To: Design
Subject: Kick-off, signal tower light for machines

Our machine builders need a signal tower light that shows a machine's state across a shop floor. The standard tower has a red, an amber and a green light. We expect to build 20,000 towers a year.

**Use**
- The user must be able to change or reorder lights by hand, without tools or settings, and extend a tower to five lights. Each light is switched by its own wire, even when two have the same colour.
- If the lights are turned to fit, locking and freeing should take 1 to 3 N·m. A hard hand at 3 N·m must do no damage.
- Each light must be seen from all sides. The dimmest direction should have at least 60% of the brightness of the brightest.

**Size and load**
- At most 80 mm across, and 400 mm high with three lights.
- No light may start lower than 120 mm above the panel, or machine guards will hide it.
- At most 0.5 kg with three lights.
- A three-light tower must take a passing shove of 100 N near its top, from any side.

**Fits to**
- A flat machine panel with four M4 screws on a 54 mm circle, and a central cable hole of up to 30 mm.
- A cable of up to 10 mm, with cores of up to 1.5 mm². The installer supplies screws and cable.
- A controller that gives 24 V, AC or DC of either polarity, and at most 50 mA for each light.

**Environment**
- IP66 to IEC 60529 when installed, including the way in for the cable.
- -30 to +60 °C, in continuous use.

Processes and suppliers are open.

# The design

### What the brief asks of the structure

The shove sets the structure. I take 100 N at 329 mm above the foot's underside. Where the pole leaves the foot, 25.5 mm up, that is 100 N × 303.5 mm = 30 N·m. At the ledges of the lowest light's joint it is 100 N × 193.5 mm = 19 N·m. Each light's joint must carry its share of this, yet open by hand, stay watertight and pass current.

### Lights that stack by a short twist

A tie rod through the stack would be strong, but it takes the axis, where I want the circuit board, and each number of lights needs its own rod. A screw thread would sweep the contacts past each other for whole turns. Plain snaps would have to hold the tipping load and still let go by hand.

I choose a bayonet that locks in 30°. Four lugs on each rim pass through gaps in the collar above, then slide over rigid ledges. If opposite lugs share the shove as a couple, the far ledge carries 19.4 N·m / 66 mm = 294 N. One lug is 19 mm long against 16 mm for the others, so a collar goes on one way only. A lug is 2.5 mm high in a track of 2.6 mm, which leaves 0.1 mm of lift.

The radii build outward from the seal: land 29.7 mm, seal bore 31.7, lugs 33.6, track 33.75, collar 36. About 1.9 mm of wall remains outside the track.

Two springy fingers on each light and on the cap click past ribs inside the rim below. They hold the twist; the ledges hold the load. The ribs rise at 45° on both sides. A light's fingers are short, 10.5 mm from root to rib, and the cap's are 1.9 mm thick at the root. Ribs that rose at 30° to lock, with a light's fingers 1.5 mm longer and the cap's 0.4 mm thinner, would click at only 0.7 to 0.9 N·m, where the brief asks for at least 1.

### Six lines, and no address to set

One wire for each colour could not switch two red lights apart, and address switches need setting. So I run a common and five lines up the tower. Each board takes line 1 for itself and passes the others up, each shifted down one place. Terminal 1 always lights the lowest module, whatever its colour. The price is that removing a light darkens all above it.

### An upright board that lights and conducts

Flat disc boards would need extra conductors to cross the 62 mm from joint to joint. One upright FR-4 board, 50 mm wide and 1.6 mm thick, does both jobs. It has three rows of four LEDs: one on each face and a side-looking one at each edge. Three LEDs therefore face each side, and 120 flutes inside the lens blend them.

The board ends in two contact tabs, one wider so that it enters its lens one way only. Six phosphor-bronze springs hang from the board above and meet the pads in the last degrees of twist. Until the lugs find their gaps, the collar stands 5.1 mm high and the spring guards clear the tabs by 0.8 mm.

Two clear PC carrier halves latch round each board and snap into the lens. Ribs in the lens drive them near their floor, close to the detent fingers, so that the carrier does not wind up before the click.

### Keeping water out of a joint that opens

A flat face seal would lose squeeze whenever the joint lifts. A radial O-ring does not. A 58 × 2.5 ring sits in a gap of 2.0 mm, a squeeze of 20%, or 19% after stretching. A 60 × 2 ring seals the terminal cover, and the pole has a seal at each end.

The cable comes up inside all of these. A ring under the foot, 37.4 mm inside, presses the gasket between the cable hole and the screws, so the cable needs no gland.

### Pole, base and foot

The 120 mm rule calls for a pedestal. A PC tube of the pole's section would bend about thirty times as far as aluminium (2.3 against 69 GPa). I use 6063-T6 tube, 25 × 3 mm and 100 mm long, at 30 N·m / 1,022 mm³ = 30 MPa. Steel of the same section adds 107 g, which would take the estimated 436 g past the limit.

The pole is bonded into sockets 21.5 mm deep in the foot and 27 mm deep in the base. Twelve ribs lead the load from the base's cup into its socket. The narrowest round hole in the cable way is 13 mm. The cable leaves through an 11 mm wide window in the cover, which also opens the wire mouths, so wiring is done with the cover on.

### Making 20,000 towers

Foot, base, cover, cap, lenses and carriers are injection-moulded PC: clear where needed, tough in the cold, and able to flex at snaps. One lens tool serves three colours. Its fluted core is drafted, and slides form the lugs. An undivided cavity ring forms each upper seal land, so no parting line crosses it.

The bayonet tracks are undercuts. A separate ledge ring would add a loaded joint to 80,000 collars a year, so an 8 mm cutter mills the tracks after moulding. That is an extra operation, and it gives the tracks round ends.

Springs come from a progressive die, pole and liner from sawn tube, and gasket and washer from a steel-rule die. O-rings, 2.9 × 13 tapping screws and two three-way push-in terminal blocks are bought.

### Order of assembly

1. Solder and test the boards, latch the carriers round them, and snap each into its lens. Fit the joint O-rings.
2. Put the O-ring in the foot, bond in the pole, and drop in the liner.
3. Put the washer in the base and bond the base on the pole.
4. Slide in both terminal boards, then screw down the cover with its two O-rings.
5. Twist on green, amber, red and the cap. Test each light and pack the gasket.

### Check against the brief

**Size: met.** It is 72.4 mm across the raised mark (limit 80) and 334.5 mm high on its gasket (limit 400). The lowest light starts at 134 mm (at least 120).

**Mass: to be tested.** The estimate is 436 g.

**Lights and wiring: met.** There are six lines for up to five lights in any order, terminals for 1.5 mm², and a free way for a 10 mm cable.

**Panel: met.** The foot has four 4.5 mm holes on 54 mm, and its seal surrounds a 30 mm hole.

**Supply: met on 24 V DC, to be tested on AC.** 2.5 W / 3 / 24 V = 35 mA a light. A bridge rectifier takes AC and either polarity, but the capacitor behind it charges toward the AC peak, so a light may draw more than 50 mA there. The model doesn't show the circuit; its AC current must be worked out before release, and the capacitor or the LEDs' current reduced if it is over.

**Locking torque: to be changed, then tested.** As bent beams, a light's fingers press with about 11 N each to lock and 16 N to free, and the cap's with about 11 N both ways. On a 45° rib, friction of 0.2 to 0.4 turns each newton into 1.5 to 2.3 N round the rim. Two fingers at 27 mm then take 0.9 to 1.4 N·m to turn the cap. A light's fingers bend along the board, 8 to 11° off the radius, so the ribs meet them at about 37° to lock and 56° to free. With some give sideways, they take 0.8 to 1.2 N·m to lock and 1.6 to 2.7 to free. The greased seal presses with about 120 N at 32 mm, and at a friction of 0.05 to 0.2 it adds 0.2 to 0.8 N·m. The contacts add up to 0.1 to locking and take as much off freeing. That makes 1.0 to 2.1 N·m to lock a light, 1.7 to 3.5 to free it, and 1.1 to 2.2 for the cap. At the highest friction, freeing a light would pass the 3 N·m allowed, so the freeing side of its ribs must rise less steeply before release. Seal drag is the uncertain share, and a seal that has stood for months may drag more. The detent alone outweighs the contacts' push back. The ribs also push the fingers sideways, so a light's strain by up to about 3% when freed and the cap's by about 2%. They may wear or crack after many clicks, and the cap's are thick enough to leave faint sink marks on its top. PC is usually held to about 2.4% in repeated snaps, so the gentler ribs must also bring a light's strain below that. How many clicks the fingers must last is still to be asked of the buyer.

**3 N·m by hand: to be tested.** If one lug took it all, it would see 3 N·m / 33 mm = 91 N.

**100 N shove: to be tested.** If the furthest cover screw took it all, it would see 21 N·m / 48 mm = 440 N, and the tops of the base's screw bosses may come near yield. This is a passing load, not a lasting one, but the stress there must still be worked out with the screws' preload and at +60 °C, and the bosses thickened if it reaches yield. Five lights raise the lever further.

**Evenness: to be tested.** I expect the dimmest direction to have about 78%.

**IP66 and temperature: to be tested.** Sealing holds only with the foot screwed down on its gasket. The bead that keeps each joint O-ring on is only 0.25 mm high, so the user must see that the ring is in place; if rings come off in tests, the bead must be higher. EPDM does not suit oil mist. Whether the towers will meet any is a question for the buyer; if so, the seals must be of an oil-resistant rubber such as HNBR. At +60 °C the boards may pass 110 °C, so LEDs and capacitors must be chosen for it, and the temperature of the PC carriers that touch the boards must be worked out for continuous use.

design.py (build123d, millimetres) builds the pieces and their assembly, and ends with product, the parts list, where each made piece names the folder of its shop programs. Its other words: bodies: what moves as one, the first standing still; joins: how the copies of a body hold; joints: a tree, each at 0 in the pose drawn; holds_by: the pair that keeps a setting, or hand, or load; flexible: thin and springy; stops: copies that meet at the end of a range; followers: pushed along until they touch; order: each copy with the way it comes from, and how far; show: about six seconds of the product at work; beside: lies by the product; limbs: a latch, tab or flap that bends as part of its piece; yearly: how many are made in a year; spec: the ratings, loads, sizes and flows of such a product; turn: leaves its place by turning.

FILE: design.py
"""Modular LED signal tower, 24 V: three light modules and a cap twist onto a terminal base on a pole."""
from math import atan2, cos, degrees, pi, radians, tan

from build123d import *


# The stack
JOINT_Z, PITCH = 133, 62  # height of the lowest joint; joint to joint
COLOURS = {"Green": "#00b060", "Amber": "#ff8c00", "Red": "#c00a1e"}
COLLAR_R, COLLAR_H, CONE_R, CONE_TOP = 36, 11, 35.5, 14.5
RIBS, RIB_DEPTH, RIB_TAPER = 180, 0.2, 0.15
PIP_D, PIP_Z, PIP_ANGLE = 3, 3, -12  # four round spots on the collar of a lens
LENS_R, BORE_R, BORE_TAPER = 32.5, 30.8, 1.1
FLUTES, FLUTE_DEPTH = 120, 0.4
CAP_TOP_R = 32
CAP_WALL = 2

# Bayonet and seal; heights count from the lower edge of a collar
TWIST = 30  # degrees to lock
LUG_FRONT, LUG_BACKS = 8, (11, 8, 8, 8)  # each lug's reach from its middle; the long one lets a collar on one way only
LUG_R, LUG_H, PLAY = 33.6, 2.5, 0.2
RAMP_L, RAMP_H = 2.5, 0.5  # leads a lug onto its ledge
TRACK_R, TRACK_H, LEDGE_H, ENTRY_LEAD = LUG_R + 0.15, 2.6, 2.5, 1
TRACK_TOP = LEDGE_H + TRACK_H
LUG_Z = TRACK_TOP - LUG_H  # a collar rests on the tops of the lugs
CUTTER_D, TRACK_END = 8, 8.2  # with no lifters in the moulds, the tracks are milled and end round, at this angle past a lug's middle
MARK_ANGLE, MARK_W, MARK_H = 90, 2, 0.4  # a collar's mark goes on over the long mark below and locks at the short one
SPIGOT_R, SPIGOT_H, NOSE_R, NOSE_Z, RIM_R = 32, 11.5, 31.5, 6, 28.2
RIM_GAP = 0.2  # under each collar
SEAL_CORD, SEAL_Z = 2.5, 8.8  # standard O-ring 58 x 2.5, 50 Shore A, in silicone grease, drawn as it sits, midway between its land and the collar's bore
SEAL_R, SEAL_BORE_R, SEAL_LEAD = 29.7, 31.7, 1.8  # 2 % of stretch, 19 % of squeeze and a lead-in of 15 degrees
LAND_HALF, LAND_DRAFT = 0.6 * SEAL_CORD, 0.03  # from an O-ring's middle to each end of its land, which has no parting line
BEAD = 0.25  # keeps the O-ring on its land when a collar is pulled off, and is low enough to strip from the mould
DECK_Z, DECK_TOP = -1, 1
DETENT_R, DETENT_TOP, DETENT_LAG = 27, 3, 3.6  # ribs in the rim stand so many degrees behind the locked fingers
FINGER_Z, FINGER_W, CLICK_W = 1.5, 9, 3  # a finger tapers to its tip, and its edges are bevelled
CAP_FINGER_ANGLE, CAP_FINGER = 45, ((25.9, 27.8), (26.25, 27.7))  # inner and outer face at root and tip; it gives 0.7 mm

# Boards and contacts
BOARD_T, BOARD_HALF, BOARD_Z = 1.6, 25, 19
FIT, END_PLAY, FUNNEL = 0.15, 0.4, 0.7  # room beside and over a board, and the lead-in of its slots
TAB_X, TAB_TOP = 7, 8.3  # guards and springs pass over the tabs while a collar stands on the lugs
KEY_TAB_X = 4  # one tab of an LED board is wider, so that it enters its lens one way only
LINES_X = (-22, -16, -10, 10, 16, 22)  # the common, then lines 1 to 5
COMB_T, COMB_L, COMB_OFF = 1.4, 2.5, 3.3  # ribs beside the pads keep a fingertip off them
LED_ROWS, EDGE_LED_X = (39, 47, 55), 23.5  # a row has one LED on each face and a side-looking one at each edge
STRIP_T, STRIP_W, BEND_R = 0.3, 4, 0.6
TAIL_W, TAIL_L, TAIL_Z, TAIL_HOLE, NECK_L = 1, 2.4, 26.5, 1.6, 1.2
KNEE_Z, KNEE_OUT, CONTACT_Z, TIP = 21, 1.8, 6, 1.4
TIP_W, TAPER_Z = 2.5, (18, 9)  # the arm narrows to pass between the ribs
PRELOAD = 7  # degrees that a spring's arm is bent further than it sits: 1.6 mm, about 1 N
TERMINAL_Z, TERMINAL_X = -24.5, 27.5  # lower and outer edge of a terminal board; one stands on each side of the cable
BLOCK, BLOCK_X, BLOCK_Z, MOUTH_H = (11.9, 14.4, 13.5), 17, -23.5, 4  # the installer's cores end here
WAY, PIN_D, PIN_ROWS = 3.5, 1.1, (BLOCK_Z + 2.5, BLOCK_Z + 10.7)  # standard push-in terminal block SPT 1.5/3-H-3.5
PIN_OFF, MOUTH_OFF = 1.15, 0.7  # its end plate puts pins and mouths off the middle of its body
WAYS_X = [BLOCK_X + PIN_OFF + k * WAY for k in (-1, 0, 1)]

# Board carrier
SHELL_Y, SHELL_T = 4.5, 1.5
SHELL_X = BOARD_HALF + 0.2 + SHELL_T
FLOOR_R, FLOOR_Z, FLOOR_T = 29.9, 22, 2
DRIVE_ANGLE, DRIVE_R, DRIVE_T, DRIVE_DRAFT = 25, 28, 1.9, 0.6  # a rib in the lens bears on a step in each floor, and drives its finger over the detent
PEG_X, PEG_Z, PEG_D, PEG_HOLE = 19, 43, 2.5, 2.7
LATCH_Z, LATCH_W, LATCH_T, LATCH_BITE, LATCH_GAP = 31, 5, 1.2, 0.7, 0.3  # reaches round the other half
HOOK_W, HOOK_L, BARB = 8, 12, 0.9
FINGER_ROOT, CARRIER_FINGER = 13.5, ((25.2, 27.4), (25.7, 27.35))  # inner and outer face at root and tip; it gives 0.8 mm
FINGER_ANGLE = degrees(atan2(SHELL_Y, CARRIER_FINGER[1][1]))

# Base; heights count from the lowest joint
BASE_R, CUP_H, FLARE_H, NECK_H, NECK_R, WALL = 35, 25.5, 33, 56, 15, 2.5
COVER_H, COVER_CORD, COVER_SEAL_Z = 8, 2, -4.5  # standard O-ring 60 x 2, between a step of the cover and a ledge of the cup
SKIRT_R, COVER_BORE_R, CUP_BORE_R = 30.7, 32.2, 31.3  # 2 % of stretch and 24 % of squeeze
SCREW_R, SCREW_ANGLE, BOSS_TOPS, WELL_FLOOR = 24, 25, (-14, -9, -14, -14), 2  # the tall boss lets the cover on one way only
SCREW_D, SCREW_L, PILOT_D, BOSS_D, WEB_T, WELL_D = 2.9, 13, 2.3, 6.5, 3, 6.6
SCREW_PLACES = [(PolarLocations(SCREW_R, 1, SCREW_ANGLE + 90 * k).locations[0], top) for k, top in enumerate(BOSS_TOPS)]
WINDOW_W, WINDOW_X, WINDOW_Y = 11, 23, 14.5  # the cable and both blocks are reached with the cover on
FORK_W, FORK_L, FORK_H = 2.4, 6.6, 12
SOCKET_RIBS, SOCKET_RIB_T = 12, 2  # they carry a push on the tower from the cup into the pole
POST_W, POST_TOP, TIE_Z = 7, -12, -19  # the installer's tie draws the sheath against this post

# Pole, foot and gasket
POLE_D, POLE_WALL, POLE_L, POLE_Z, POLE_CHAMFER = 25, 3, 100, 4, 0.3
SOCKET_R = POLE_D / 2 + 0.15  # leaves a line of polyurethane adhesive
GLAND_IN, GLAND_OUT = 9.4, 11.4  # the O-ring lies between these radii, the washer within the outer one, and the pole's ends land outside them
CORD, SQUEEZED = 1.5, 1.2  # the pole's O-ring and washer
LINER_D, LINER_WALL, LINER_L = 18, 1, 99.5  # insulates the cores from the pole
FOOT_HOLE_R, BASE_HOLE_R = 7.5, 6.5  # a cable of up to 10 runs freely from the foot into the base, inside the seals
WASHER_D, WASHER_BORE = 22.4, LINER_D - 2 * LINER_WALL
FOOT_R, FOOT_RIM_H, FOOT_CONE_H, FOOT_H, FOOT_NECK_R = 35, 9.5, 16, 25.5, 15.7
BOLT_R, BOLT_D, SEAT_D, SEAT_Z = 27, 4.5, 9.5, 12  # four M4 screws on a 54 mm circle
SEAL_RING_R, RIB_T = 19.5, 1.6  # under the foot
GASKET_T, GASKET_BORE, GASKET_HOLE = 1, 35, 5.5
GASKET_AT, GASKET_TURN = (73, -64), -15

UP = (Align.CENTER, Align.CENTER, Align.MIN)
ABOVE, BEYOND = (Align.CENTER, Align.MIN), (Align.MIN, Align.CENTER)
CUT = Mode.SUBTRACT


def turned(*corners):
    """A body of revolution from its corners: (r, z), or (r, z, fillet radius)."""
    with BuildPart() as body:
        with BuildSketch(Plane.XZ) as profile:
            Polygon(*[c[:2] for c in corners], align=None)
            for r, z, radius in (c for c in corners if len(c) == 3):
                fillet(profile.vertices().sort_by_distance((r, z, 0))[0], radius)
        revolve(axis=Axis.Z)
    return body.part


def fluted(low, high, count, depth):
    """A cone between two rings (r, z), with V-grooves along it."""
    with BuildPart() as body:
        for r, z in (low, high):
            with BuildSketch(Plane.XY.offset(z)):
                radii = (r, r * (1 - depth / low[0]))
                Polygon(*[Vector(radii[k % 2], 0).rotate(Axis.Z, 180 * (k + 0.5) / count) for k in range(2 * count)], align=None)
        loft(ruled=True)
    return body.part


def mark(radius, angle, top, length):
    """A raised line on a wall, from top downward."""
    with BuildPart() as line:
        with BuildSketch(Plane.XY.offset(top)):
            with PolarLocations(radius, 1, angle):
                Polygon((MARK_H, 0), (-MARK_H, MARK_W), (-MARK_H, -MARK_W), align=None)
        extrude(amount=-length, taper=0.8)
    return line.part


def twist_marks(radius):
    """Under a collar: a long mark where its own goes on, and a short one where it locks."""
    return [mark(radius, MARK_ANGLE + TWIST, -RIM_GAP, 6), mark(radius, MARK_ANGLE, -RIM_GAP, 3)]


def finger(top, faces):
    """A detent finger that hangs from this height, at +x."""
    root, tip = faces
    with BuildPart() as leaf:
        for z, width, (inner, outer) in ((top, FINGER_W, root), (DETENT_TOP + 0.5, CLICK_W, tip), (FINGER_Z, CLICK_W, tip)):
            side = [(inner + 0.05, width / 2), (inner + 0.4, width / 2), (outer - 0.05, width / 4)]
            with BuildSketch(Plane.XY.offset(z)):
                Polygon((outer, 0), *side[::-1], (inner, 0), *[(x, -y) for x, y in side], align=None)
        loft(ruled=True)
    return leaf.part


def track():
    """The room over the ledge at +x, from a lug's entry to its end stop."""
    with BuildPart() as room:
        with BuildSketch(Plane.XY.offset(LEDGE_H)):
            with BuildLine():
                path = CenterArc((0, 0), TRACK_R - CUTTER_D / 2, -TWIST, TWIST + TRACK_END)
            SlotArc(path, CUTTER_D)
        extrude(amount=TRACK_H)
    return room.part


def lug(back):
    """The lug at +x: its front is round to meet the track's end, ramped underneath and eased on top."""
    top, ramp = TRACK_TOP, LUG_FRONT - RAMP_L
    with BuildPart() as body:
        with BuildSketch(Plane.YZ):
            Polygon((-back, LUG_Z), (ramp, LUG_Z), (LUG_FRONT, LUG_Z + RAMP_H), (LUG_FRONT, top - PLAY), (ramp, top), (-back, top), align=None)
        extrude(amount=COLLAR_R)
        add(track(), mode=Mode.INTERSECT)
        add(turned((SEAL_R, LUG_Z), (LUG_R, LUG_Z, 0.3), (LUG_R, top), (SEAL_R, top)).rotate(Axis.Z, 180), mode=Mode.INTERSECT)
    return body.part


def entry(back):
    """The slot through which the lug at +x enters a collar, flared at its mouth."""
    front, rear = LUG_FRONT + 2 * PLAY, -back - 2 * PLAY
    with BuildPart() as slot:
        with BuildSketch(Plane.YZ):
            Polygon((front + ENTRY_LEAD, 0), (front + 0.05, ENTRY_LEAD), (front, TRACK_TOP),
                    (rear, TRACK_TOP), (rear - 0.05, ENTRY_LEAD), (rear - ENTRY_LEAD, 0), align=None)
        extrude(amount=COLLAR_R)
        Cone(TRACK_R + 0.09, TRACK_R + 0.02, TRACK_TOP, rotation=(0, 0, 180), align=UP, mode=Mode.INTERSECT)
    return slot.part.rotate(Axis.Z, -TWIST)


def collared(*top):
    """A lens or cap body with these upper corners, in one with its ribbed collar; inside are the lugs' entries and the seal's bore, which ends at a shoulder."""
    mouth = SPIGOT_R + PLAY
    with BuildPart() as body:
        add(fluted((COLLAR_R - RIB_TAPER, 0), (COLLAR_R, COLLAR_H), RIBS, RIB_DEPTH))
        add(turned((0, COLLAR_H), (CONE_R, COLLAR_H), *top))
        add(mark(COLLAR_R, MARK_ANGLE, COLLAR_H, COLLAR_H))
        add(turned((0, 0), (mouth + 0.08, 0), (mouth - 0.04, TRACK_TOP), (SEAL_BORE_R + 0.04, TRACK_TOP + SEAL_LEAD),
                   (SEAL_BORE_R - 0.06, SPIGOT_H, 0.3), (0, SPIGOT_H)), mode=CUT)
        for k, back in enumerate(LUG_BACKS):
            add(entry(back).rotate(Axis.Z, 90 * k), mode=CUT)
    return body.part


def tracked(moulding):
    with BuildPart() as body:
        add(moulding)
        for k in range(len(LUG_BACKS)):
            add(track().rotate(Axis.Z, 90 * k), mode=CUT)
    return body.part


def spigot(tab_x):
    """The top of a lens or of the base: lugs, deck, rim with the seal's step, land and bead, detent ribs, and a slot and shroud for each tab; the one at +x begins at tab_x."""
    step, bead, waist, slot = SEAL_Z - LAND_HALF, SEAL_Z + LAND_HALF, SEAL_R - LAND_DRAFT, BOARD_T / 2 + FIT
    with BuildPart() as top:
        add(turned((0, DECK_Z), (SPIGOT_R, DECK_Z), (SPIGOT_R, TRACK_TOP), (NOSE_R + LAND_DRAFT, NOSE_Z), (NOSE_R, step), (SEAL_R + LAND_DRAFT, step, 0.3),
                   (waist, bead), (waist + BEAD, bead + 2 * BEAD), (waist, SPIGOT_H), (RIM_R + 0.25, SPIGOT_H), (RIM_R, DECK_TOP, 0.5), (0, DECK_TOP)))
        for k, back in enumerate(LUG_BACKS):
            add(lug(back).rotate(Axis.Z, 90 * k))
        with BuildSketch(Plane.XY.offset(DECK_TOP)):  # detent ribs for a module and for the cap: 45 degrees to lock and to free
            for angle in (FINGER_ANGLE, CAP_FINGER_ANGLE):
                with PolarLocations(DETENT_R, 2, angle + DETENT_LAG):
                    Polygon((0, -0.1), (1.6, -1.7), (1.6, 1.8), (0, 0.2), align=None)
        extrude(amount=DETENT_TOP - DECK_TOP)
        with BuildSketch(Plane.XY.offset(DECK_TOP)):  # a wall behind each tab, and ribs before it
            with PolarLocations(0, 2), Locations((TAB_X, -slot)):
                Rectangle(BOARD_HALF - TAB_X, RIB_T, align=(Align.MIN, Align.MAX))
            with PolarLocations(0, 2), Locations(*[(x - COMB_OFF, slot) for x in LINES_X[3:]]):
                Rectangle(COMB_T, COMB_L, align=ABOVE)
        extrude(amount=TAB_TOP - DECK_TOP, taper=0.6)
        for angle, start in ((0, tab_x), (180, TAB_X)):
            with BuildSketch(Plane.XY.offset(DECK_Z)) as opening, PolarLocations((start + BOARD_HALF) / 2, 1, angle):
                Rectangle(BOARD_HALF - start + 2 * PLAY, 2 * slot)
            extrude(amount=DECK_TOP - DECK_Z, mode=CUT)
            extrude(offset(opening.sketch, FUNNEL, kind=Kind.INTERSECTION, mode=Mode.PRIVATE), FUNNEL, taper=45, mode=CUT)
    return top.part


def lens_moulding():
    deck, shoulder = PITCH + DECK_Z, PITCH - RIM_GAP
    drive_l = deck - FLOOR_Z
    with BuildPart() as lens:
        add(collared((LENS_R, CONE_TOP, 1), (LENS_R, shoulder), (SEAL_R, shoulder), (SEAL_R, deck), (0, deck)))
        add(spigot(KEY_TAB_X).moved(Pos(0, 0, PITCH)))
        with Locations((0, 0, PITCH)):
            add(twist_marks(LENS_R))
        with Locations((0, 0, PIP_Z)), PolarLocations(COLLAR_R - RIB_TAPER, 4, PIP_ANGLE):
            Cylinder(PIP_D / 2, 1, rotation=(0, -90, 0), align=UP)
        with Locations((0, 0, deck)), PolarLocations(SHELL_Y + SHELL_T + 0.1, 2, 90):  # windows for the carrier's hooks
            Box(SHELL_T + BARB + 0.4, HOOK_W + 0.4, DECK_TOP - DECK_Z, align=(Align.MAX, Align.CENTER, Align.MIN), mode=CUT)
        add(fluted((BORE_R, SPIGOT_H), (BORE_R - BORE_TAPER, deck), FLUTES, FLUTE_DEPTH), mode=CUT)
        with BuildSketch(Plane.XY.offset(deck)):  # ribs that seat the top of each carrier half
            with GridLocations(BOARD_HALF, 2 * (SHELL_Y - FIT) - 1.3, 2, 2):
                Rectangle(10, 1.3)
        extrude(amount=-2, taper=3)
        with BuildSketch(Plane.XY.offset(deck)):  # drive ribs, down to the carrier's floor
            with PolarLocations(DRIVE_R, 2, DRIVE_ANGLE), Locations((0, FIT - drive_l * tan(radians(DRIVE_DRAFT)))):
                Rectangle(LENS_R - 1 - DRIVE_R, DRIVE_T, align=(Align.MIN, Align.MIN))
        extrude(amount=-drive_l, taper=DRIVE_DRAFT)
    return lens.part


def make_lens():
    return tracked(lens_moulding())


def cap_moulding():
    ceiling = CONE_TOP - CAP_WALL
    with BuildPart() as cap:
        add(collared((CAP_TOP_R, CONE_TOP, 2), (0, CONE_TOP)))
        add(turned((0, SPIGOT_H), (SEAL_R + 0.5, SPIGOT_H), (SEAL_R - 0.5, ceiling, 1), (0, ceiling)), mode=CUT)
        with PolarLocations(0, 2, CAP_FINGER_ANGLE):
            add(finger(ceiling, CAP_FINGER))
    return cap.part


def make_cap():
    return tracked(cap_moulding())


def make_carrier_half():
    """Two like halves latch together round the board; this one lies on the +y side."""
    back, top, face = SHELL_Y + SHELL_T, PITCH + DECK_Z, BOARD_T / 2
    root, half, catch = SHELL_X - SHELL_T, SHELL_X, PITCH + DECK_TOP + 0.25
    arm, reach = half + FIT, -back - LATCH_GAP
    inner, leaf = Plane.XZ.offset(-SHELL_Y), finger(FINGER_ROOT, CARRIER_FINGER).moved(Pos(0, SHELL_Y))
    with BuildSketch() as window, Locations((root, LATCH_Z)):  # the mould reaches the latch's barb through it
        Rectangle(SHELL_T + 2 * FIT, LATCH_W, align=BEYOND)
    with BuildPart() as shell:
        with BuildSketch(Plane.YZ):  # floor
            Polygon((SHELL_Y, FLOOR_Z), (LENS_R, FLOOR_Z + 0.3), (LENS_R, FLOOR_Z + FLOOR_T - 0.3), (SHELL_Y, FLOOR_Z + FLOOR_T), align=None)
        extrude(amount=LENS_R, both=True)
        Cylinder(FLOOR_R, top, align=UP, mode=Mode.INTERSECT)
        with BuildSketch(Plane.YZ.rotated((0, 0, DRIVE_ANGLE)).offset(DRIVE_R)), Locations((0, FLOOR_Z)):  # the step for the drive rib, with a lead-in
            Polygon((0, 0), (FLOOR_R, 0), (FLOOR_R, FLOOR_T), (-FUNNEL, FLOOR_T), (0, FLOOR_T - FUNNEL), align=None)
        extrude(amount=FLOOR_R - DRIVE_R, mode=CUT)
        with BuildSketch(inner):  # back wall, hook arm, the latch's ear, the guard over the springs and its web to the finger
            with Locations((0, FLOOR_Z)):
                Rectangle(2 * half, top - FLOOR_Z, align=ABOVE)
            with Locations((0, catch - HOOK_L)):
                Rectangle(HOOK_W + 3, HOOK_L, align=ABOVE, mode=CUT)
                Rectangle(HOOK_W, HOOK_L, align=ABOVE)
            with Locations((half, LATCH_Z)):
                Rectangle(2 * (LATCH_T + 2 * FIT), 2 * LATCH_W)
            add(window.sketch, mode=CUT)
            with Locations((LINES_X[4], CONTACT_Z - 2)):
                RectangleRounded(BOARD_HALF - TAB_X - 2, FLOOR_Z, 2, align=ABOVE)
            with Locations((LINES_X[4], FINGER_ROOT)):
                Rectangle(half - LINES_X[4], FLOOR_Z - FINGER_ROOT, align=(Align.MIN, Align.MIN))
        extrude(amount=-SHELL_T)
        with BuildSketch(Plane.YZ):  # barb
            Polygon((SHELL_Y, catch), (back + BARB, catch), (back + BARB, catch + 0.5), (back - 0.4, catch + 3.2), (SHELL_Y, catch + 3.2), align=None)
        extrude(amount=HOOK_W / 2, both=True)
        with BuildSketch(inner):  # side walls
            with PolarLocations(half - SHELL_T / 2, 2, rotate=False), Locations((0, FLOOR_Z)):
                Rectangle(SHELL_T, top - FLOOR_Z, align=ABOVE)
            add(window.sketch, mode=CUT)
        extrude(amount=SHELL_Y, taper=0.6)
        with BuildSketch(Plane.XY.offset(LATCH_Z)):  # latch
            Polygon((arm + FIT, back), (arm, reach), (half - LATCH_BITE, reach), (half - LATCH_BITE + 0.02, reach - 0.5), (arm + 0.3, reach - 2.4),
                    (arm + LATCH_T - 0.03, reach - 2.4), (arm + LATCH_T + FIT, SHELL_Y), (arm + LATCH_T + FIT, back), align=None)
        extrude(amount=LATCH_W / 2, both=True)
        with BuildSketch(inner):  # the floor's edge backs the feet of the springs
            with Locations((0, FLOOR_Z)):
                Rectangle(2 * half - SHELL_T, FLOOR_T, align=ABOVE)
        extrude(amount=SHELL_Y - face - STRIP_T - 0.2, taper=0.6)
        add(leaf)  # the detent finger, whose root runs up into the floor
        extrude(leaf.faces().sort_by(Axis.Z)[-1], FLOOR_Z + 1 - FINGER_ROOT)
        with BuildSketch(inner):  # bosses that seat the board
            with Locations((PEG_X, PEG_Z), (-PEG_X, PEG_Z)):
                Circle(PEG_D)
        extrude(amount=SHELL_Y - face, taper=1)
        with Locations(Plane.XZ.offset(-face)), Locations((PEG_X, PEG_Z)):  # the peg locates the board and the other half
            Cone(PEG_D / 2, PEG_D / 2 - 0.06, BOARD_T + 3, align=UP)
        for x, bore, depth in ((PEG_X, PEG_D, SHELL_Y - face), (-PEG_X, PEG_HOLE, back - face)):  # one boss is cored, the other takes a peg
            with Locations(Plane.XZ.offset(-back)), Locations((x, PEG_Z)):
                Cylinder(bore / 2, depth, align=UP, mode=CUT)
    return shell.part


def led_outline():
    """An LED board's face, up to its two contact tabs."""
    with BuildSketch() as outline:
        with Locations((0, BOARD_Z)):
            RectangleRounded(2 * BOARD_HALF, PITCH + TAB_TOP - BOARD_Z, 1, align=ABOVE)
        with Locations((-TAB_X, PITCH + DECK_Z - END_PLAY)):
            RectangleRounded(TAB_X + KEY_TAB_X, 2 * TAB_TOP, 1, align=(Align.MIN, Align.MIN), mode=CUT)
    return outline.sketch

def terminal_outline():
    """The face of the terminal board at +x, with one contact tab and a shoulder under the deck."""
    shoulder = DECK_Z - END_PLAY
    with BuildSketch() as outline:
        Polygon((TAB_X, TERMINAL_Z), (TERMINAL_X, TERMINAL_Z), (TERMINAL_X, shoulder), (BOARD_HALF, shoulder), (BOARD_HALF, TAB_TOP), (TAB_X, TAB_TOP), align=None)
        fillet(outline.vertices(), 1)
    return outline.sketch


def make_led_board():
    with BuildPart() as board:
        with BuildSketch():
            add(led_outline())
            with Locations((PEG_X, PEG_Z), (-PEG_X, PEG_Z)):
                Circle(PEG_HOLE / 2, mode=CUT)
            with Locations(*[(x, TAIL_Z) for x in LINES_X]):
                Circle(TAIL_HOLE / 2, mode=CUT)
        extrude(amount=BOARD_T)
    return board.part


def make_terminal_board():
    with BuildPart() as board:
        with BuildSketch():
            add(terminal_outline())
            with Locations(*[(x, row) for x in WAYS_X for row in PIN_ROWS]):
                Circle(PIN_D / 2, mode=CUT)
        extrude(amount=BOARD_T)
    return board.part

def make_terminal_block():
    """As it stands on its board, with wire mouths and release slots at +y."""
    with BuildPart() as block:
        with Locations((BLOCK_X, BLOCK_Z, BOARD_T)):
            Box(*BLOCK, align=(Align.CENTER, Align.MIN, Align.MIN))
        with Locations(*[(x, row, -1) for x in WAYS_X for row in PIN_ROWS]):
            Cylinder(PIN_D / 2 - 0.05, BOARD_T + 1, align=UP)
        with BuildSketch(Plane.XZ.offset(-BLOCK_Z - BLOCK[1])):
            with Locations(*[(x - PIN_OFF + MOUTH_OFF, BOARD_T + MOUTH_H) for x in WAYS_X]):
                Circle(1.4)
                with Locations((0, 5.5)):
                    Rectangle(2.6, 2.6)
        extrude(amount=8, mode=CUT)
    return block.part


def spring_corners():
    """The middle of the strip as (y, z), y from the board's face: tail, foot, knee, arm, crown and tip."""
    mid, radius = STRIP_T / 2, BEND_R + STRIP_T / 2
    knee = (mid + KNEE_OUT, KNEE_Z - KNEE_OUT)
    lean = atan2(KNEE_OUT, knee[1] - CONTACT_Z)
    crown = mid + radius - radius * cos((pi / 4 - lean) / 2) / cos((pi / 4 + lean) / 2)  # its round just meets the pad
    return [(-TAIL_L, TAIL_Z), (mid, TAIL_Z), (mid, KNEE_Z), knee, (crown, CONTACT_Z), (crown + TIP, CONTACT_Z - TIP)]


def make_contact_spring():
    neck, step = TAIL_Z - NECK_L, (STRIP_W - TAIL_W) / 2
    with BuildPart() as spring:
        with BuildSketch(Plane.YZ):
            with BuildLine():
                FilletPolyline(*spring_corners(), radius=BEND_R + STRIP_T / 2)
            trace(line_width=STRIP_T)
        extrude(amount=STRIP_W / 2, both=True)
        with BuildSketch(Plane.XZ):  # the tail narrows to pass its hole, and the arm toward its tip
            Polygon((TAIL_W / 2, TAIL_Z + 1), (TAIL_W / 2, neck), (STRIP_W / 2, neck - step), (STRIP_W / 2, TAIL_Z + 1), align=None)
            Polygon((TIP_W / 2, 0), (STRIP_W / 2, 0), (STRIP_W / 2, TAPER_Z[0]), (TIP_W / 2, TAPER_Z[1]), align=None)
            mirror(about=Plane.YZ)
        extrude(amount=2 * TAIL_L, both=True, mode=CUT)
    return spring.part


def make_terminal_cover():
    behind, step = BOARD_T / 2 + FIT + RIB_T, COVER_SEAL_Z + LAND_HALF
    with BuildPart() as cover:
        add(turned((RIM_R, DECK_Z), (RIM_R + 0.1, -COVER_H), (SKIRT_R - 0.3, -COVER_H), (SKIRT_R - LAND_DRAFT, 1 - COVER_H),
                   (SKIRT_R + LAND_DRAFT, step, 0.3), (SPIGOT_R - LAND_DRAFT, step), (SPIGOT_R, DECK_Z)))
        add(spigot(TAB_X))
        for place, floor in SCREW_PLACES:  # screw wells
            with Locations(place):
                add(turned((0, floor), (WELL_D / 2 + 1.5, floor, 1), (WELL_D / 2 + 1.7, DECK_Z), (0, DECK_Z)))
                add(turned((0, floor), (SCREW_D / 2 + 0.15, floor), (SCREW_D / 2 + 0.15, floor + WELL_FLOOR), (WELL_D / 2, floor + WELL_FLOOR),
                           (WELL_D / 2 + 0.2, DECK_TOP), (0, DECK_TOP)), mode=CUT)
        with BuildSketch(Plane.XY.offset(DECK_Z)) as window:  # over the cable, and behind each tab over its block
            Rectangle(WINDOW_W, 2 * WINDOW_Y)
            with PolarLocations(0, 2), Locations((0, -WINDOW_Y)):
                Rectangle(WINDOW_X, WINDOW_Y - behind, align=(Align.MIN, Align.MIN))
            fillet(window.vertices(), 1)
        extrude(amount=DECK_TOP - DECK_Z, mode=CUT)
        with Locations((LUG_R - 0.3, 0, LUG_Z)):  # a flat on the long lug keeps the gate's stub off the track
            Box(1, 2 * LUG_FRONT, LUG_H, align=(Align.MIN, Align.CENTER, Align.MIN), mode=CUT)
    return cover.part


POLE_END = POLE_Z + POLE_L - JOINT_Z
SOCKET_END = POLE_END + SQUEEZED  # floor of the washer's recess


def base_room():
    """The inside of the base: seal bore, ledge, floor, and the pocket round the pole's socket, less ribs, forks, tie post and bosses."""
    top, ledge, sleeve, pocket = -RIM_GAP, COVER_SEAL_Z - LAND_HALF, SOCKET_R + 1.7, -FLARE_H - 2
    with BuildPart() as room:
        add(turned((0, top), (COVER_BORE_R + 0.6, top), (COVER_BORE_R + LAND_DRAFT, top - 1.2 * SEAL_LEAD), (COVER_BORE_R - LAND_DRAFT, ledge, 0.3),
                   (CUP_BORE_R, ledge), (CUP_BORE_R - 0.18, 1.7 - CUP_H, 1), (sleeve + 5.2, 4.4 - FLARE_H, 18),
                   (sleeve + 1.4, pocket), (sleeve + 0.1, pocket), (sleeve, SOCKET_END + WALL, 1), (0, SOCKET_END + WALL)))
        with BuildSketch(Plane.XY.offset(pocket)):  # ribs round the socket, one on each side of every boss
            with PolarLocations(0, SOCKET_RIBS, SCREW_ANGLE + 180 / SOCKET_RIBS):
                Rectangle(BASE_R, SOCKET_RIB_T, align=BEYOND)
        extrude(amount=SOCKET_END + WALL - 1.5 - pocket, taper=0.6, mode=CUT)
        with BuildSketch(Plane.XY.offset(pocket)):  # forks for the terminal boards, one on each side of a block
            with PolarLocations(BLOCK_X, 2), GridLocations(BLOCK[0] + FORK_W + 2 * FIT, 0, 2, 1):
                Rectangle(FORK_W, FORK_L)
        extrude(amount=TERMINAL_Z + FORK_H - pocket, taper=0.6, mode=CUT)
        with BuildSketch(Plane.XY.offset(TERMINAL_Z + FORK_H)):
            Rectangle(2 * TERMINAL_X, BOARD_T + 2 * PLAY)
        extrude(amount=-FORK_H, taper=0.6)
        for width, depth, height in ((POST_W, WALL + 0.3, POST_TOP), (RIB_T + 0.3, 2 * WALL + 1, TIE_Z)):  # the tie post, and behind it the tie's seat
            with BuildSketch(Plane.XY.offset(pocket)), Locations((0, BASE_HOLE_R)):
                Rectangle(width, depth, align=ABOVE)
            extrude(amount=height - pocket, taper=0.6, mode=CUT)
        for place, seat in SCREW_PLACES:  # screw bosses
            with Locations(place):
                add(turned((0, pocket), (BOSS_D / 2 + 0.15, pocket), (BOSS_D / 2 - 0.1, seat), (PILOT_D / 2 + 0.08, seat), (PILOT_D / 2 - 0.08, -CUP_H - 1), (0, -CUP_H - 1)), mode=CUT)
            with BuildSketch(Plane.XY.offset(pocket)), Locations(place), Locations((PILOT_D, 0)):  # a web ties it to the wall
                Rectangle(BOSS_D, WEB_T, align=BEYOND)
            extrude(amount=seat - 0.5 - pocket, taper=0.6, mode=CUT)
    return room.part


def make_base():
    with BuildPart() as base:
        add(turned((BASE_HOLE_R, -RIM_GAP), (BASE_HOLE_R, SOCKET_END + WALL - 0.5), (WASHER_BORE / 2, SOCKET_END), (GLAND_OUT, SOCKET_END), (GLAND_OUT, POLE_END), (SOCKET_R, POLE_END),
                   (SOCKET_R + 0.25, -NECK_H), (NECK_R, -NECK_H, 1.5), (NECK_R + 0.3, -FLARE_H, 18), (BASE_R - 0.3, -CUP_H, 2), (BASE_R, -RIM_GAP)))
        add(twist_marks(BASE_R))
        add(base_room(), mode=CUT)
    return base.part


def foot_hollow():
    """The pockets under the foot, between socket, sealing ring, ribs and screw bosses"""
    sleeve = SOCKET_R + 1.9
    with BuildPart() as hollow:
        add(turned((sleeve, 0), (FOOT_R - WALL, 0), (FOOT_R - WALL - 0.3, FOOT_RIM_H - 2.2, 1), (sleeve + 3.5, FOOT_CONE_H - 3.7, 5), (sleeve + 1.5, FOOT_CONE_H), (sleeve + 0.2, FOOT_CONE_H)))
        add(turned((SEAL_RING_R - 0.8, 0), (SEAL_RING_R + 0.8, 0), (SEAL_RING_R + 1.2, FOOT_H), (SEAL_RING_R - 1.2, FOOT_H)), mode=CUT)
        with BuildSketch(Plane.XY.offset(FOOT_CONE_H)):
            with PolarLocations(0, 4, 0, 180):
                Rectangle(2 * FOOT_R, RIB_T)
        extrude(amount=-FOOT_CONE_H, taper=0.6, mode=CUT)
        with PolarLocations(BOLT_R, 4, 45):
            Cone(BOLT_D / 2 + 1.7, BOLT_D / 2 + 2.2, FOOT_CONE_H, align=UP, mode=CUT)
    return hollow.part


def make_foot():
    groove = POLE_Z - SQUEEZED
    with BuildPart() as foot:
        add(turned((FOOT_HOLE_R, 0), (FOOT_R, 0), (FOOT_R - 0.6, FOOT_RIM_H, 2), (FOOT_NECK_R + 0.3, FOOT_CONE_H, 7), (FOOT_NECK_R, FOOT_H, 2),
                   (SOCKET_R + 0.2, FOOT_H), (SOCKET_R, POLE_Z), (GLAND_OUT, POLE_Z), (GLAND_OUT, groove), (GLAND_IN, groove), (GLAND_IN, POLE_Z), (FOOT_HOLE_R + 0.1, POLE_Z)))
        with PolarLocations(BOLT_R, 4, 45):  # screw seats, half raised and half sunk in the slope
            add(turned((0, SEAT_Z - 3), (SEAT_D / 2 + 0.2, SEAT_Z - 3), (SEAT_D / 2, SEAT_Z), (0, SEAT_Z)))
            add(turned((0, 0), (BOLT_D / 2 + 0.12, 0), (BOLT_D / 2, SEAT_Z), (SEAT_D / 2, SEAT_Z), (SEAT_D / 2 + 0.2, FOOT_CONE_H), (0, FOOT_CONE_H)), mode=CUT)
        add(foot_hollow(), mode=CUT)
    return foot.part


def make_pole():
    with BuildPart() as pole:
        Cylinder(POLE_D / 2, POLE_L, align=UP)
        Cylinder(POLE_D / 2 - POLE_WALL, POLE_L, align=UP, mode=CUT)
        chamfer(pole.edges().filter_by(GeomType.CIRCLE).group_by(SortBy.RADIUS)[-1], POLE_CHAMFER)
    return pole.part


def ring(outer, bore, height):
    with BuildPart() as body:
        Cylinder(outer / 2, height, align=UP)
        Cylinder(bore / 2, height, align=UP, mode=CUT)
    return body.part


def make_liner():
    return ring(LINER_D, LINER_D - 2 * LINER_WALL, LINER_L)


def make_pole_washer():
    return ring(WASHER_D, WASHER_BORE, CORD)


def make_gasket():
    with BuildPart() as gasket:
        add(ring(2 * FOOT_R, GASKET_BORE, GASKET_T))
        with PolarLocations(BOLT_R, 4):
            Cylinder(GASKET_HOLE / 2, GASKET_T, align=UP, mode=CUT)
    return gasket.part


def make_o_ring(bore, cord):
    with BuildPart() as o_ring:
        Torus((bore + cord) / 2, cord / 2)
    return o_ring.part


def make_screw():
    r = SCREW_D / 2
    with BuildPart() as screw:
        add(turned((0, -SCREW_L), (0.3, -SCREW_L), (r, 2.3 - SCREW_L), (r, 0), (2.75, 0), (2.75, 1.4), (1.8, 2.4), (0, 2.4)))
        with Locations((0, 0, 1)), PolarLocations(0, 2, 0, 180):
            Box(3, 0.7, 2, align=UP, mode=CUT)
    return screw.part


JOINTS_Z = [JOINT_Z + k * PITCH for k in range(len(COLOURS) + 1)]

if __name__ == "__main__":
    lens, board, half = make_lens(), make_led_board(), make_carrier_half()
    terminals, block = make_terminal_board(), make_terminal_block()
    spring, seal, screw = make_contact_spring(), make_o_ring(SEAL_R + SEAL_BORE_R - SEAL_CORD, SEAL_CORD), make_screw()
    green, amber, red, top = joints = [Pos(0, 0, z) for z in JOINTS_Z]
    upright = Location(Plane.XZ.offset(-BOARD_T / 2))
    sides = [Rot(0, 0, 0), Rot(0, 0, 180)]
    contacts = [side * Pos(x, BOARD_T / 2, 0) for side in sides for x in LINES_X[3:]]
    assembly = Compound(children=[
        Pos(0, 0, 0) * make_foot(),  # Foot-1
        Pos(0, 0, POLE_Z - SQUEEZED / 2) * make_o_ring(POLE_D - 2 * POLE_WALL, CORD),  # Pole O-ring-1
        Pos(0, 0, POLE_Z) * make_pole(),  # Pole-1
        Pos(0, 0, POLE_Z) * make_liner(),  # Liner-1
        Pos(0, 0, POLE_Z + POLE_L + (SQUEEZED - CORD) / 2) * make_pole_washer(),  # Pole washer-1
        green * make_base(),  # Base-1
        *[green * side * upright * terminals for side in sides],  # Terminal board
        *[green * side * upright * block for side in sides],  # Terminal block
        green * make_terminal_cover(),  # Terminal cover-1
        *[green * place * Pos(0, 0, seat + WELL_FLOOR) * screw for place, seat in SCREW_PLACES],  # Cover screw
        *[joint * Pos(0, 0, SEAL_Z) * seal for joint in joints],  # Joint O-ring
        green * Pos(0, 0, COVER_SEAL_Z) * make_o_ring(SKIRT_R + COVER_BORE_R - COVER_CORD, COVER_CORD),  # Cover O-ring-1
        green * lens,  # Green lens-1
        amber * lens,  # Amber lens-1
        red * lens,  # Red lens-1
        top * make_cap(),  # Cap-1
        green * upright * board,  # Green board-1
        amber * upright * board,  # Amber board-1
        red * upright * board,  # Red board-1
        *[joint * side * half for joint in joints[:3] for side in sides],  # Carrier half
        *[joint * place * spring for joint in joints[:3] for place in contacts],  # Contact spring
        Pos(*GASKET_AT) * Rot(0, 0, GASKET_TURN) * make_gasket(),  # Gasket-1
    ])

Z, Y = [0, 0, 1], [0, 1, 0]
STACK = [*COLOURS, "Cap"]
SPIGOTS = ["Terminal cover-1", *[f"{c} lens-1" for c in COLOURS]]
bodies = {"base": ["Foot-1"]}
joins = [["Pole-1", "Foot-1", "glue"], ["Base-1", "Pole-1", "glue"], *[[f"Terminal block-{n}", f"Terminal board-{n}", "solder"] for n in (1, 2)]]
joins += [[f"Joint O-ring-{n}", piece, "press"] for n, piece in enumerate(SPIGOTS, 1)]  # stretched over the bead, each grips its land
groups, limbs, followers = [], [], []


def detent(name, copy, box, root, turn, k):
    """A finger that bends about its root, in a frame turned about the tower's axis, as a rib of spigot k passes."""
    at, axis = (list(Vector(v).rotate(Axis.Z, turn)) for v in (root, Y))
    limbs.append({"name": name, "of": copy, "box": box, "at": [*at[:2], JOINTS_Z[k] + root[2]], "axis": axis, "range": [0, degrees(atan2(0.85, root[2] - DETENT_TOP))]})
    followers.append({"joint": name, "between": [name, SPIGOTS[k]], "toward": -1})


for k, c in enumerate(COLOURS):
    lens, board, seal = f"{c} lens-1", f"{c} board-1", f"Joint O-ring-{k + 2}"
    halves = [f"Carrier half-{2 * k + n}" for n in (1, 2)]
    springs = [f"Contact spring-{6 * k + n}" for n in range(1, 7)]
    bodies[c] = [lens, board, seal, *halves, *springs]
    joins += [[*halves, "snap"], *[[h, lens, "snap"] for h in halves], *[[s, board, "solder"] for s in springs]]
    for half, turn in zip(halves, (0, 180)):
        detent(f"{half} finger", half, [[BOARD_HALF, -1, 0], [RIM_R, SHELL_Y + FINGER_W, FINGER_ROOT - 0.1]], (sum(CARRIER_FINGER[0]) / 2, SHELL_Y, FINGER_ROOT), turn, k)
    groups += [
        {"group": f"{c} insert", "steps": [
            {"put": [board]}, {"put": springs[:3], "from": Y, "travel": 10}, {"put": springs[3:], "from": [0, -1, 0], "travel": 10},
            {"put": halves[:1], "from": Y, "travel": 15}, {"put": halves[1:], "from": [0, -1, 0], "travel": 15}]},
        {"group": c, "steps": [{"put": [lens]}, {"put": [f"@{c} insert"], "from": [0, 0, -1], "travel": 80}, {"put": [seal], "from": Z, "travel": 10}]}]
bodies["Cap"] = ["Cap-1"]
ceiling, middle = CONE_TOP - CAP_WALL, sum(CAP_FINGER[0]) / 2
for n, turn in enumerate((CAP_FINGER_ANGLE, CAP_FINGER_ANGLE + 180), 1):
    x, y, _ = Vector(CAP_FINGER[0][0], 0).rotate(Axis.Z, turn)
    detent(f"Cap finger {n}", "Cap-1", [[x - 3.5, y - 3.5, 0], [x + 3.5, y + 3.5, SPIGOT_H - 0.1]], (middle, 0, ceiling), turn, len(COLOURS))

BLACK = {"material": "PC", "finish": "#18181a plastic"}
RUBBER = {"material": "rubber EPDM", "finish": "black rubber"}
product = {
    "name": "Modular LED signal tower",
    "yearly": 20000,
    "pieces": {
        "Foot": {"folder": "foot", **BLACK},
        "Base": {"folder": "base", **BLACK},
        "Terminal cover": {"folder": "terminal_cover", **BLACK},
        "Cap": {"folder": "cap", **BLACK},
        **{f"{c} lens": {"folder": "lens", "material": "PC", "finish": f"clear {tint} plastic"} for c, tint in COLOURS.items()},
        # The boards' white and green are solder mask
        **{f"{c} board": {"folder": f"{c.lower()}_board", "material": "FR4", "finish": "white plastic"} for c in COLOURS},
        "Terminal board": {"folder": "terminal_board", "material": "FR4", "finish": "green plastic"},
        "Carrier half": {"folder": "carrier_half", "material": "PC", "finish": "clear"},
        "Contact spring": {"folder": "contact_spring", "material": "phosphor bronze", "finish": "gold", "flexible": True},
        "Pole": {"folder": "pole", "material": "aluminium 6063-T6", "finish": "anodised aluminium"},
        "Liner": {"folder": "liner", "material": "PVC", "finish": "grey plastic"},
        "Pole washer": {"folder": "pole_washer", **RUBBER},
        "Gasket": {"folder": "gasket", **RUBBER},
        "Joint O-ring": {"bought": "ORING 58x2.5", **RUBBER, "material": "rubber EPDM 50 Shore A"},
        "Cover O-ring": {"bought": "ORING 60x2", **RUBBER, "material": "rubber EPDM 50 Shore A"},
        "Pole O-ring": {"bought": "ORING 19x1.5", **RUBBER},
        "Terminal block": {"bought": "push-in terminal block, 3 ways, 3.5 mm pitch, 1.5 mm2, 160 V 17 A", "material": "PA6 V0", "finish": "green plastic", "grams": 3},
        "Cover screw": {"bought": "TAPPING 2.9x13"},
    },
    "bodies": bodies,
    "joins": joins,
    # Each twist is a bayonet: at its far end the piece lifts off, and it is held by its detent as well as by the O-ring
    "joints": [{"name": f"{c} twist", "type": "hinge", "on": below, "moves": c, "at": [0, 0, z], "axis": Z, "range": [0, TWIST],
                "holds_by": [f"Joint O-ring-{k + 1}", bodies[c][0]]} for k, (c, below, z) in enumerate(zip(STACK, ["base", *STACK], JOINTS_Z))],
    "limbs": limbs,
    "followers": followers,
    "stops": [{"joint": f"{c} twist", "at": end, "between": [bodies[c][0], below]} for c, below in zip(STACK, SPIGOTS) for end in (0, TWIST)],
    "order": [
        {"put": ["Foot-1"]},
        {"put": ["Pole O-ring-1"], "from": Z, "travel": 30},
        {"put": ["Pole-1"], "from": Z, "travel": 30},
        {"put": ["Liner-1"], "from": Z, "travel": 110},
        {"group": "Cup", "steps": [{"put": ["Base-1"]}, {"put": ["Pole washer-1"], "from": [0, 0, -1], "travel": 35}]},
        {"put": ["@Cup"], "from": Z, "travel": 40},
        *[step for n, side in ((1, -1), (2, 1)) for step in (
            {"group": f"Terminals {n}", "steps": [{"put": [f"Terminal board-{n}"]}, {"put": [f"Terminal block-{n}"], "from": [0, side, 0], "travel": 10}]},
            {"put": [f"@Terminals {n}"], "from": Z, "travel": 30})],
        {"group": "Cover", "steps": [{"put": ["Terminal cover-1"]}, {"put": ["Joint O-ring-1"], "from": Z, "travel": 10}, {"put": ["Cover O-ring-1"], "from": [0, 0, -1], "travel": 15}]},
        {"put": ["@Cover"], "from": Z, "travel": 30},
        {"put": [f"Cover screw-{n + 1}" for n in range(len(BOSS_TOPS))], "from": Z, "travel": 35},
        *groups,
        *[{"put": [f"@{c}" if c in COLOURS else "Cap-1"], "turn": {"at": [0, 0, z], "axis": Z, "angle": TWIST}, "from": Z, "travel": 20} for c, z in zip(STACK, JOINTS_Z)],
        {"put": ["Gasket-1"], "from": Z, "travel": 10},
    ],
    "show": [
        {"light": True, "seconds": 1.5},
        {"light": False, "seconds": 0.3},
        {"move": {"Green twist": TWIST}, "seconds": 0.7},
        {"move": {"Red twist": TWIST}, "seconds": 0.7},
        {"move": {"Red twist": 0}, "seconds": 0.7},
        {"move": {"Green twist": 0}, "seconds": 0.7},
        {"light": True, "seconds": 1.5},
    ],
    "beside": ["Gasket-1"],
    "spec": {"volts": 24, "watts": 2.5, "ip": 66, "mates": [["Foot-1", "PCD 54"], ["Gasket-1", "PCD 54"]],
             "loads": [*[{"joint": f"{c} twist", "newton_metres": 3} for c in STACK],
                       {"on": "Cap-1", "newtons": 100, "way": [1, 0, 0], "at": [-COLLAR_R, 0, JOINTS_Z[-1] + COLLAR_H - 1]}]},
}
